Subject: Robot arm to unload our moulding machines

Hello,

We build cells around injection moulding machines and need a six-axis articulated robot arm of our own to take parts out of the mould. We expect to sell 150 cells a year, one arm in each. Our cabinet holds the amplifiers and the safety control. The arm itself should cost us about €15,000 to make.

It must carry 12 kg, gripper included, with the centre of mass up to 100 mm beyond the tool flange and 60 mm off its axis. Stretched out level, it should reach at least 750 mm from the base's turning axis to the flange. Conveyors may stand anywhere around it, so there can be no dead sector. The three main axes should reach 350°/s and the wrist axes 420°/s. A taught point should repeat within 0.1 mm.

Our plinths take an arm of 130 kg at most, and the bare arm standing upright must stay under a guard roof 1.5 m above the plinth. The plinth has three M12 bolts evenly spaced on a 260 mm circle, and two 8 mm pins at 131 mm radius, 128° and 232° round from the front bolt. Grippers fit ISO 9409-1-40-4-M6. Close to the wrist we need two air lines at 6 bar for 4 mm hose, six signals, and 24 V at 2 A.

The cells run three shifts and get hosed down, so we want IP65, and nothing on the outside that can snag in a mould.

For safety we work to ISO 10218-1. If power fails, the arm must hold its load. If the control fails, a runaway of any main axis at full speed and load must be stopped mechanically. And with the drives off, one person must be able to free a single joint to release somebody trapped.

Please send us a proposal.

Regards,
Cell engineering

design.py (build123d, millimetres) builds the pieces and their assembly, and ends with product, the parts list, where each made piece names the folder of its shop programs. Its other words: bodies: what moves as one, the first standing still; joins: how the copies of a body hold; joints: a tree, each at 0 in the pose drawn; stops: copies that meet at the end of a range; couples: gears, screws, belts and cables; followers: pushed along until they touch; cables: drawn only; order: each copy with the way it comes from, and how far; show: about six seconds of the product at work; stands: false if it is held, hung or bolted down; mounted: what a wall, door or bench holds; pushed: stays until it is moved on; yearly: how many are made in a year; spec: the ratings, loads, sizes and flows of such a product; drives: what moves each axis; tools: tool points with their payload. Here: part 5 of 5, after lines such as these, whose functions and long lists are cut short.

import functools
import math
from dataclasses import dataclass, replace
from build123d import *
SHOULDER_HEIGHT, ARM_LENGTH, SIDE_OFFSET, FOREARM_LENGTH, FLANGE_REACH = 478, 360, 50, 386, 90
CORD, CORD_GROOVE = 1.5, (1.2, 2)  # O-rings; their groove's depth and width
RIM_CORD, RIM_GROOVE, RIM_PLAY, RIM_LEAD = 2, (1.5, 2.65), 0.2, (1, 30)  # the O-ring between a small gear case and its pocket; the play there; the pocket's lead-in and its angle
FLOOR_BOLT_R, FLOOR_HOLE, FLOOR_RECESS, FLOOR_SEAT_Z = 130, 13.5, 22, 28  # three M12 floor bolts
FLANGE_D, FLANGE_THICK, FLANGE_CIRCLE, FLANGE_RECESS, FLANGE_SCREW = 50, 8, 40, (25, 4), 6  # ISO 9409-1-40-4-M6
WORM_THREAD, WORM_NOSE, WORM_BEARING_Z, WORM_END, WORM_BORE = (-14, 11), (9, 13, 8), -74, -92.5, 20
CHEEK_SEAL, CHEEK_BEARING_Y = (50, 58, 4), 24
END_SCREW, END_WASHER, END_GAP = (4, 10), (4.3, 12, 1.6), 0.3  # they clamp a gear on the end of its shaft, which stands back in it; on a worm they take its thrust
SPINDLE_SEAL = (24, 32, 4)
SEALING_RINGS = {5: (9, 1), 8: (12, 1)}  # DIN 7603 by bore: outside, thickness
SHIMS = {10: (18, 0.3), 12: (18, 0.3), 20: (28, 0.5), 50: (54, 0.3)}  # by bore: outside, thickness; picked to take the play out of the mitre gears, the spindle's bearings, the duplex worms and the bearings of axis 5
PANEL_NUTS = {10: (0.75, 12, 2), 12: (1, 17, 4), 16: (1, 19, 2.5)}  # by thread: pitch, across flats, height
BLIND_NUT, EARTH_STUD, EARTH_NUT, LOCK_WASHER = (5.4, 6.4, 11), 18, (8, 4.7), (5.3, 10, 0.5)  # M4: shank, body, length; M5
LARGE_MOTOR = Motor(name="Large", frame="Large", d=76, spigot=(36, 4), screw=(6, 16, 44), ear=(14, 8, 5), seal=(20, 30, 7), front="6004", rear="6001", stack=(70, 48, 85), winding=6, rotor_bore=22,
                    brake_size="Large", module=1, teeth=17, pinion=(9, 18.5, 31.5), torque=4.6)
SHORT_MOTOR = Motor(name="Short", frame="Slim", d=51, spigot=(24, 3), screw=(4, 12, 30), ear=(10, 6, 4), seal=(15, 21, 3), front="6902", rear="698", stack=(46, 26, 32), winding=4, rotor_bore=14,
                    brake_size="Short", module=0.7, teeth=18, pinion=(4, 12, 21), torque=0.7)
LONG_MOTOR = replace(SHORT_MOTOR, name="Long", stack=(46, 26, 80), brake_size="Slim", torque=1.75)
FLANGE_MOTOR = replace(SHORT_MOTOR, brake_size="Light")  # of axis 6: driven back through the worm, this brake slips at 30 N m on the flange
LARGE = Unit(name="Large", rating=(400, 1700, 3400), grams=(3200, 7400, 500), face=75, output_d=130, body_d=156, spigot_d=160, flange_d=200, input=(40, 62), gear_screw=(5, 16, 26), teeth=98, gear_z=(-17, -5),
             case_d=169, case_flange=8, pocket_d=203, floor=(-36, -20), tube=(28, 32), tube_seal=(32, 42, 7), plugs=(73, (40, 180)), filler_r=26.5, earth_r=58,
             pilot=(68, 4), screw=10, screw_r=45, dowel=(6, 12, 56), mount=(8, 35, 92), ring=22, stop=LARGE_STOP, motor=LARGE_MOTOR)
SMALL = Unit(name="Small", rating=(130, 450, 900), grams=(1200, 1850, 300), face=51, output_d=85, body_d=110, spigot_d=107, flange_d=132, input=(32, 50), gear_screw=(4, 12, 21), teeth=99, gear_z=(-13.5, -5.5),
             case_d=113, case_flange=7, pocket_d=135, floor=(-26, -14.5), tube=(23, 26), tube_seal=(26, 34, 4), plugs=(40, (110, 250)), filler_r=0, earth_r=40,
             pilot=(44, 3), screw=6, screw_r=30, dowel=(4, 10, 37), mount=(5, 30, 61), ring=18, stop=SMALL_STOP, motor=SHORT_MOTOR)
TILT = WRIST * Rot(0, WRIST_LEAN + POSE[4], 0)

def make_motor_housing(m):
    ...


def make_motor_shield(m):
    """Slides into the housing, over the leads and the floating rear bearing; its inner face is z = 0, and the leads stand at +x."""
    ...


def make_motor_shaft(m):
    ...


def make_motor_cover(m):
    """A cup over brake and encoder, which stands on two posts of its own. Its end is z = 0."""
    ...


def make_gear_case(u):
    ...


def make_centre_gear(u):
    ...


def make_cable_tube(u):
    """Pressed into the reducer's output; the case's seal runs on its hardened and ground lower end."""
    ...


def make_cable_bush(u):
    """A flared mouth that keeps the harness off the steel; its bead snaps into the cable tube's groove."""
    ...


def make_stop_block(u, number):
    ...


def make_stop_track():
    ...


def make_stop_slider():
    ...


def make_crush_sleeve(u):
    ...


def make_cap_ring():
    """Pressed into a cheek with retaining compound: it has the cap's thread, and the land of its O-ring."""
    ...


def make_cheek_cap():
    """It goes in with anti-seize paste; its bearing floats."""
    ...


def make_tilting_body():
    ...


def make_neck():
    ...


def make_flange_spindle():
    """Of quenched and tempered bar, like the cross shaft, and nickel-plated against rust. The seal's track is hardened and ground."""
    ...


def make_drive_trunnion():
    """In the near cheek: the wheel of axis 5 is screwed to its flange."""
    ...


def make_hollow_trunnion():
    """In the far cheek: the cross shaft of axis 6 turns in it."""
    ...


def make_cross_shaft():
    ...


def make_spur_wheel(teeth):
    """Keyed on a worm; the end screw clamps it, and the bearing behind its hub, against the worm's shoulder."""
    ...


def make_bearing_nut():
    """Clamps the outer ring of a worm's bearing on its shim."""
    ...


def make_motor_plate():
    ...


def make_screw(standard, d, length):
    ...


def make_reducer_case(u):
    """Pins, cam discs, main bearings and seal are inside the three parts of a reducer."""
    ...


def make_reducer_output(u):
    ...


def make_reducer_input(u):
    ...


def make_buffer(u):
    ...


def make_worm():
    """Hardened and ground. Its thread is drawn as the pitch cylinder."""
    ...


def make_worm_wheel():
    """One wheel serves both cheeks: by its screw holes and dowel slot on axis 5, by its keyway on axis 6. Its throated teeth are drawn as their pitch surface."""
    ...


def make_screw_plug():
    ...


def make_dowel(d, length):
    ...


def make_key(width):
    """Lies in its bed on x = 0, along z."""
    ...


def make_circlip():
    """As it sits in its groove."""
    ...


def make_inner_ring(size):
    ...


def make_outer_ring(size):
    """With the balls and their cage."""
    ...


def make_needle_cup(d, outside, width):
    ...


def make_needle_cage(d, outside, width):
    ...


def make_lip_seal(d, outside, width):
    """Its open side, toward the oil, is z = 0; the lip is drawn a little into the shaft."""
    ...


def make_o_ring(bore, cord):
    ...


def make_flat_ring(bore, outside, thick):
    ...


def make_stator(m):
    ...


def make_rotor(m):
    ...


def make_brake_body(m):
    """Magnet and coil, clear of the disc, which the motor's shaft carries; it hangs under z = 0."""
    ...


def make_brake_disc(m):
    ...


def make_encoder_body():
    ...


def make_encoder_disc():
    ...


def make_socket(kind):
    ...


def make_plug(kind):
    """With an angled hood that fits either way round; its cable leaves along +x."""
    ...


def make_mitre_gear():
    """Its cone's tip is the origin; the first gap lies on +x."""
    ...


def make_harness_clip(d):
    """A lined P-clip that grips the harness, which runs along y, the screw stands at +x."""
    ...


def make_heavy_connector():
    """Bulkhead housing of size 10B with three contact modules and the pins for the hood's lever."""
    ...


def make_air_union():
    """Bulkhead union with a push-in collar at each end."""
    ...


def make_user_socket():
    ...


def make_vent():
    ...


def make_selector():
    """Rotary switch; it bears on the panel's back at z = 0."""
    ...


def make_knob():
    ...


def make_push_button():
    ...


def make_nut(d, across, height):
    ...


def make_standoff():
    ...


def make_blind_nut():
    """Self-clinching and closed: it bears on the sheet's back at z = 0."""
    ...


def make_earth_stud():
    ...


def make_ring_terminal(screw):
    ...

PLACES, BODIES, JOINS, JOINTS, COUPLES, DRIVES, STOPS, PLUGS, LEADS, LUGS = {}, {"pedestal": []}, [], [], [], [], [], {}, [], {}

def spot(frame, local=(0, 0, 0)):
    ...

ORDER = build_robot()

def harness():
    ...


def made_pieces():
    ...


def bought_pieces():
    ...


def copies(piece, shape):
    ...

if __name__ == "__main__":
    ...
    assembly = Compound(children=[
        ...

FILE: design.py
        *copies("Cap ring", make_cap_ring()),  # Cap ring
        *copies("Cheek cap", make_cheek_cap()),  # Cheek cap
        *copies("Tilting body", make_tilting_body()),  # Tilting body
        *copies("Neck", make_neck()),  # Neck
        *copies("Flange spindle", make_flange_spindle()),  # Flange spindle
        *copies("Drive trunnion", make_drive_trunnion()),  # Drive trunnion
        *copies("Hollow trunnion", make_hollow_trunnion()),  # Hollow trunnion
        *copies("Cross shaft", make_cross_shaft()),  # Cross shaft
        *copies("Stop slider", make_stop_slider()),  # Stop slider
        *copies("Spur wheel 39", make_spur_wheel(39)),  # Spur wheel 39
        *copies("Spur wheel 29", make_spur_wheel(29)),  # Spur wheel 29
        *copies("Bearing nut", make_bearing_nut()),  # Bearing nut
        *copies("Motor plate", make_motor_plate()),  # Motor plate
        *copies("Stop track", make_stop_track()),  # Stop track
        *copies("Large gear case", make_gear_case(LARGE)),  # Large gear case
        *copies("Large centre gear", make_centre_gear(LARGE)),  # Large centre gear
        *copies("Large cable tube", make_cable_tube(LARGE)),  # Large cable tube
        *copies("Large cable bush", make_cable_bush(LARGE)),  # Large cable bush
        *copies("Large stop block", make_stop_block(LARGE, 2)),  # Large stop block
        *copies("Large crush sleeve", make_crush_sleeve(LARGE)),  # Large crush sleeve
        *copies("Small gear case", make_gear_case(SMALL)),  # Small gear case
        *copies("Small centre gear", make_centre_gear(SMALL)),  # Small centre gear
        *copies("Small cable tube", make_cable_tube(SMALL)),  # Small cable tube
        *copies("Small cable bush", make_cable_bush(SMALL)),  # Small cable bush
        *copies("Small stop block", make_stop_block(SMALL, 3)),  # Small stop block
        *copies("Small crush sleeve", make_crush_sleeve(SMALL)),  # Small crush sleeve
        *copies("Large motor housing", make_motor_housing(LARGE_MOTOR)),  # Large motor housing
        *copies("Large motor shaft", make_motor_shaft(LARGE_MOTOR)),  # Large motor shaft
        *copies("Large motor shield", make_motor_shield(LARGE_MOTOR)),  # Large motor shield
        *copies("Large motor cover", make_motor_cover(LARGE_MOTOR)),  # Large motor cover
        *copies("Long motor housing", make_motor_housing(LONG_MOTOR)),  # Long motor housing
        *copies("Long motor shaft", make_motor_shaft(LONG_MOTOR)),  # Long motor shaft
        *copies("Slim motor shield", make_motor_shield(SHORT_MOTOR)),  # Slim motor shield
        *copies("Long motor cover", make_motor_cover(LONG_MOTOR)),  # Long motor cover
        *copies("Short motor housing", make_motor_housing(SHORT_MOTOR)),  # Short motor housing
        *copies("Short motor shaft", make_motor_shaft(SHORT_MOTOR)),  # Short motor shaft
        *copies("Short motor cover", make_motor_cover(SHORT_MOTOR)),  # Short motor cover
        *copies("Air union", make_air_union()),  # Air union
        *copies("Bearing 3902 inner ring", make_inner_ring("3902")),  # Bearing 3902 inner ring
        *copies("Bearing 3902 outer ring", make_outer_ring("3902")),  # Bearing 3902 outer ring
        *copies("Bearing 6001 inner ring", make_inner_ring("6001")),  # Bearing 6001 inner ring
        *copies("Bearing 6001 outer ring", make_outer_ring("6001")),  # Bearing 6001 outer ring
        *copies("Bearing 6004 inner ring", make_inner_ring("6004")),  # Bearing 6004 inner ring
        *copies("Bearing 6004 outer ring", make_outer_ring("6004")),  # Bearing 6004 outer ring
        *copies("Bearing 61810 inner ring", make_inner_ring("61810")),  # Bearing 61810 inner ring
        *copies("Bearing 61810 outer ring", make_outer_ring("61810")),  # Bearing 61810 outer ring
        *copies("Bearing 6804 inner ring", make_inner_ring("6804")),  # Bearing 6804 inner ring
        *copies("Bearing 6804 outer ring", make_outer_ring("6804")),  # Bearing 6804 outer ring
        *copies("Bearing 6902 inner ring", make_inner_ring("6902")),  # Bearing 6902 inner ring
        *copies("Bearing 6902 outer ring", make_outer_ring("6902")),  # Bearing 6902 outer ring
        *copies("Bearing 698 inner ring", make_inner_ring("698")),  # Bearing 698 inner ring
        *copies("Bearing 698 outer ring", make_outer_ring("698")),  # Bearing 698 outer ring
        *copies("Bearing NKIA 5901 inner ring", make_inner_ring("NKIA 5901")),  # Bearing NKIA 5901 inner ring
        *copies("Bearing NKIA 5901 outer ring", make_outer_ring("NKIA 5901")),  # Bearing NKIA 5901 outer ring
        *copies("Blind nut", make_blind_nut()),  # Blind nut
        *copies("Brake button", make_push_button()),  # Brake button
        *copies("Brake selector", make_selector()),  # Brake selector
        *copies("Button screw M3x20", make_screw("ISO7380", 3, 20)),  # Button screw M3x20
        *copies("Button screw M3x5", make_screw("ISO7380", 3, 5)),  # Button screw M3x5
        *copies("Button screw M3x6", make_screw("ISO7380", 3, 6)),  # Button screw M3x6
        *copies("Button screw M4x10", make_screw("ISO7380", 4, 10)),  # Button screw M4x10
        *copies("Button screw M5x10", make_screw("ISO7380", 5, 10)),  # Button screw M5x10
        *copies("Button screw M5x12", make_screw("ISO7380", 5, 12)),  # Button screw M5x12
        *copies("Button screw M6x16", make_screw("ISO7380", 6, 16)),  # Button screw M6x16
        *copies("Button screw M6x20", make_screw("ISO7380", 6, 20)),  # Button screw M6x20
        *copies("Cap screw M10x30", make_screw("ISO4762", 10, 30)),  # Cap screw M10x30
        *copies("Cap screw M3x20", make_screw("ISO4762", 3, 20)),  # Cap screw M3x20
        *copies("Cap screw M3x25", make_screw("ISO4762", 3, 25)),  # Cap screw M3x25
        *copies("Cap screw M3x30", make_screw("ISO4762", 3, 30)),  # Cap screw M3x30
        *copies("Cap screw M4x12", make_screw("ISO4762", 4, 12)),  # Cap screw M4x12
        *copies("Cap screw M4x16", make_screw("ISO4762", 4, 16)),  # Cap screw M4x16
        *copies("Cap screw M4x20", make_screw("ISO4762", 4, 20)),  # Cap screw M4x20
        *copies("Cap screw M5x16", make_screw("ISO4762", 5, 16)),  # Cap screw M5x16
        *copies("Cap screw M5x30", make_screw("ISO4762", 5, 30)),  # Cap screw M5x30
        *copies("Cap screw M5x35", make_screw("ISO4762", 5, 35)),  # Cap screw M5x35
        *copies("Cap screw M6x16", make_screw("ISO4762", 6, 16)),  # Cap screw M6x16
        *copies("Cap screw M6x20", make_screw("ISO4762", 6, 20)),  # Cap screw M6x20
        *copies("Cap screw M6x25", make_screw("ISO4762", 6, 25)),  # Cap screw M6x25
        *copies("Cap screw M6x40", make_screw("ISO4762", 6, 40)),  # Cap screw M6x40
        *copies("Cap screw M8x35", make_screw("ISO4762", 8, 35)),  # Cap screw M8x35
        *copies("Cap screw M8x40", make_screw("ISO4762", 8, 40)),  # Cap screw M8x40
        *copies("Circlip 15", make_circlip()),  # Circlip 15
        *copies("Countersunk screw M3x8", make_screw("ISO10642", 3, 8)),  # Countersunk screw M3x8
        *copies("Countersunk screw M4x16", make_screw("ISO10642", 4, 16)),  # Countersunk screw M4x16
        *copies("Dowel 4x10", make_dowel(4, 10)),  # Dowel 4x10
        *copies("Dowel 4x12", make_dowel(4, 12)),  # Dowel 4x12
        *copies("Dowel 5x12", make_dowel(5, 12)),  # Dowel 5x12
        *copies("Dowel 6x12", make_dowel(6, 12)),  # Dowel 6x12
        *copies("Dowel 8x16", make_dowel(8, 16)),  # Dowel 8x16
        *copies("Earth lug M3", make_ring_terminal(3)),  # Earth lug M3
        *copies("Earth lug M5", make_ring_terminal(5)),  # Earth lug M5
        *copies("Earth stud", make_earth_stud()),  # Earth stud
        *copies("Encoder body", make_encoder_body()),  # Encoder body
        *copies("Encoder disc", make_encoder_disc()),  # Encoder disc
        *copies("Encoder plug", make_plug("Encoder")),  # Encoder plug
        *copies("Encoder socket", make_socket("Encoder")),  # Encoder socket
        *copies("End washer", make_flat_ring(*END_WASHER)),  # End washer
        *copies("Harness clip 15", make_harness_clip(15)),  # Harness clip 15
        *copies("Harness clip 19", make_harness_clip(19)),  # Harness clip 19
        *copies("Harness clip 25", make_harness_clip(25)),  # Harness clip 25
        *copies("Heavy connector", make_heavy_connector()),  # Heavy connector
        *copies("Key 3 mm", make_key(3)),  # Key 3 mm
        *copies("Key 5 mm", make_key(5)),  # Key 5 mm
        *copies("Large brake body", make_brake_body(LARGE_MOTOR)),  # Large brake body
        *copies("Large brake disc", make_brake_disc(LARGE_MOTOR)),  # Large brake disc
        *copies("Large buffer", make_buffer(LARGE)),  # Large buffer
        *copies("Large reducer case", make_reducer_case(LARGE)),  # Large reducer case
        *copies("Large reducer input", make_reducer_input(LARGE)),  # Large reducer input
        *copies("Large reducer output", make_reducer_output(LARGE)),  # Large reducer output
        *copies("Large rotor", make_rotor(LARGE_MOTOR)),  # Large rotor
        *copies("Large stator", make_stator(LARGE_MOTOR)),  # Large stator
        *copies("Light brake body", make_brake_body(FLANGE_MOTOR)),  # Light brake body
        *copies("Light brake disc", make_brake_disc(FLANGE_MOTOR)),  # Light brake disc
        *copies("Lip seal 15x21", make_lip_seal(*SHORT_MOTOR.seal)),  # Lip seal 15x21
        *copies("Lip seal 20x30", make_lip_seal(*LARGE_MOTOR.seal)),  # Lip seal 20x30
        *copies("Lip seal 24x32", make_lip_seal(*SPINDLE_SEAL)),  # Lip seal 24x32
        *copies("Lip seal 26x34", make_lip_seal(*SMALL.tube_seal)),  # Lip seal 26x34
        *copies("Lip seal 32x42", make_lip_seal(*LARGE.tube_seal)),  # Lip seal 32x42
        *copies("Lip seal 50x58", make_lip_seal(*CHEEK_SEAL)),  # Lip seal 50x58
        *copies("Lock washer", make_flat_ring(*LOCK_WASHER)),  # Lock washer
        *copies("Long rotor", make_rotor(LONG_MOTOR)),  # Long rotor
        *copies("Long stator", make_stator(LONG_MOTOR)),  # Long stator
        *copies("Mitre gear", make_mitre_gear()),  # Mitre gear
        *copies("Motor plug", make_plug("Motor")),  # Motor plug
        *copies("Motor socket", make_socket("Motor")),  # Motor socket
        *copies("Nut M5", make_nut(5, *EARTH_NUT)),  # Nut M5
        *copies("O-ring 104", make_o_ring(104, CORD)),  # O-ring 104
        *copies("O-ring 132", make_o_ring(132, RIM_CORD)),  # O-ring 132
        *copies("O-ring 157", make_o_ring(157, CORD)),  # O-ring 157
        *copies("O-ring 24", make_o_ring(24, CORD)),  # O-ring 24
        *copies("O-ring 36", make_o_ring(36, CORD)),  # O-ring 36
        *copies("O-ring 89", make_o_ring(89, CORD)),  # O-ring 89
        *copies("Oil plug", make_screw_plug()),  # Oil plug
        *copies("Panel nut M10", make_nut(10, *PANEL_NUTS[10][1:])),  # Panel nut M10
        *copies("Panel nut M12", make_nut(12, *PANEL_NUTS[12][1:])),  # Panel nut M12
        *copies("Panel nut M16", make_nut(16, *PANEL_NUTS[16][1:])),  # Panel nut M16
        *copies("Sealing ring 5", make_flat_ring(5.2, *SEALING_RINGS[5])),  # Sealing ring 5
        *copies("Sealing ring 8", make_flat_ring(8.2, *SEALING_RINGS[8])),  # Sealing ring 8
        *copies("Selector knob", make_knob()),  # Selector knob
        *copies("Shim 10", make_flat_ring(10.1, *SHIMS[10])),  # Shim 10
        *copies("Shim 12", make_flat_ring(12.1, *SHIMS[12])),  # Shim 12
        *copies("Shim 20", make_flat_ring(20, SHIMS[20][0] - 0.1, SHIMS[20][1])),  # Shim 20
        *copies("Shim 50", make_flat_ring(50.1, *SHIMS[50])),  # Shim 50
        *copies("Short brake body", make_brake_body(SHORT_MOTOR)),  # Short brake body
        *copies("Short brake disc", make_brake_disc(SHORT_MOTOR)),  # Short brake disc
        *copies("Short rotor", make_rotor(SHORT_MOTOR)),  # Short rotor
        *copies("Short stator", make_stator(SHORT_MOTOR)),  # Short stator
        *copies("Slim brake body", make_brake_body(LONG_MOTOR)),  # Slim brake body
        *copies("Slim brake disc", make_brake_disc(LONG_MOTOR)),  # Slim brake disc
        *copies("Small buffer", make_buffer(SMALL)),  # Small buffer
        *copies("Small reducer case", make_reducer_case(SMALL)),  # Small reducer case
        *copies("Small reducer input", make_reducer_input(SMALL)),  # Small reducer input
        *copies("Small reducer output", make_reducer_output(SMALL)),  # Small reducer output
        *copies("Standoff", make_standoff()),  # Standoff
        *copies("User socket", make_user_socket()),  # User socket
        *copies("Vent", make_vent()),  # Vent
        *copies("Worm", make_worm()),  # Worm
        *copies("Worm needle cage", make_needle_cage(*WORM_NOSE)),  # Worm needle cage
        *copies("Worm needle cup", make_needle_cup(*WORM_NOSE)),  # Worm needle cup
        *copies("Worm wheel", make_worm_wheel()),  # Worm wheel
    ])

product = {
    "name": "Six-axis robot arm for injection moulding cells",
    "yearly": 150,
    "pieces": made_pieces() | bought_pieces(),
    "bodies": BODIES,
    "joins": JOINS,
    "joints": JOINTS,
    "couples": COUPLES,
    "drives": DRIVES,
    "stops": STOPS,
    "followers": [{"joint": "stop slider", "between": ["Stop slider-1", "Shoulder-1"], "pushed": True}],
    # the payload's centre may lie up to 100 beyond the flange, and 60 off axis 6
    "tools": [{"on": "Flange spindle-1", "at": spot(TILT, (0, 0, FLANGE_REACH)), "payload_kg": 12}],
    # The amplifiers, the brake outputs and the two-channel stop circuit stand in the cabinet; all rails come in at the heavy connector.
    # Motor rail: six amplifiers on a 325 V bus; 7 A rated and 18 A peak to motors 1 and 2 (power 1 and 2, 4 x 0.75 mm2), 3 and 7.5 A to motor 3,
    #   1.6 and 4 A to motors 4 to 6 (power 3 to 6, 4 x 0.34 mm2). Each amplifier trips on overcurrent. At a stop they slow the axes within their peak torques, and then this rail goes off.
    # Brake rail: 24 V, 2.6 A from the cabinet's safe outputs, on a further pair in each power cable; a stop takes it off, and the magnets close the brakes.
    # Release rail: 24 V, 1 A, which the cabinet gives only while the motor rail is off and its key switch stands at manual. It passes the guarded button, and then the selector, which rests at OFF:
    #   a brake opens only while it is selected and the button is held. The selector's second pole reports OFF; without that, or with the button's contact closed, the motor rail stays off.
    # Logic rail: 24 V, 0.4 A through a fuse to the interface board, which makes 5 V, 1 A and reads each encoder, and through it the winding's thermistor, by its own cable (encoder 1 to 6).
    #   Each RS-485 port is terminated, biased and clamped; the screens go through the board's screws and standoffs to the earthed panel.
    # User rail: 24 V, 2 A and six signals to the socket on the forearm; two hoses take air at 6 bar to the unions beside it.
    # Earth: from the connector to the stud in the panel, from there by wires of 1.5 mm2 from link to link, one to a lug, and by a core of each power cable to a lug in each motor.
    "cables": harness(),
    # The harness is threaded through the tubes with bare crimp contacts, which then click into the plugs; the oil and the wrist's fluid grease go in before their plugs. The order lists neither
    "order": ORDER,
    "show": [{"move": {"axis 2": 22, "axis 3": -50, "axis 5": -25}, "seconds": 1},
             {"move": {"axis 2": -25, "axis 3": 5, "axis 4": 80, "axis 5": 45, "axis 6": 90}, "seconds": 1},
             {"move": {"axis 1": -185, "axis 4": 0, "axis 6": -185}, "seconds": 1.5},
             {"move": {"axis 2": 20, "axis 3": -12, "axis 5": 6}, "seconds": 1},
             {"move": {f"axis {k}": 0 for k in range(1, 7)}, "seconds": 1.5}],
    "stands": False,
    "mounted": ["Pedestal-1"],
    "spec": {"grams": 117000, "ip": 65, "mates": [["Flange spindle-1", f"PCD {FLANGE_CIRCLE}"], ["Pedestal-1", f"PCD {2 * FLOOR_BOLT_R}"]]},
}
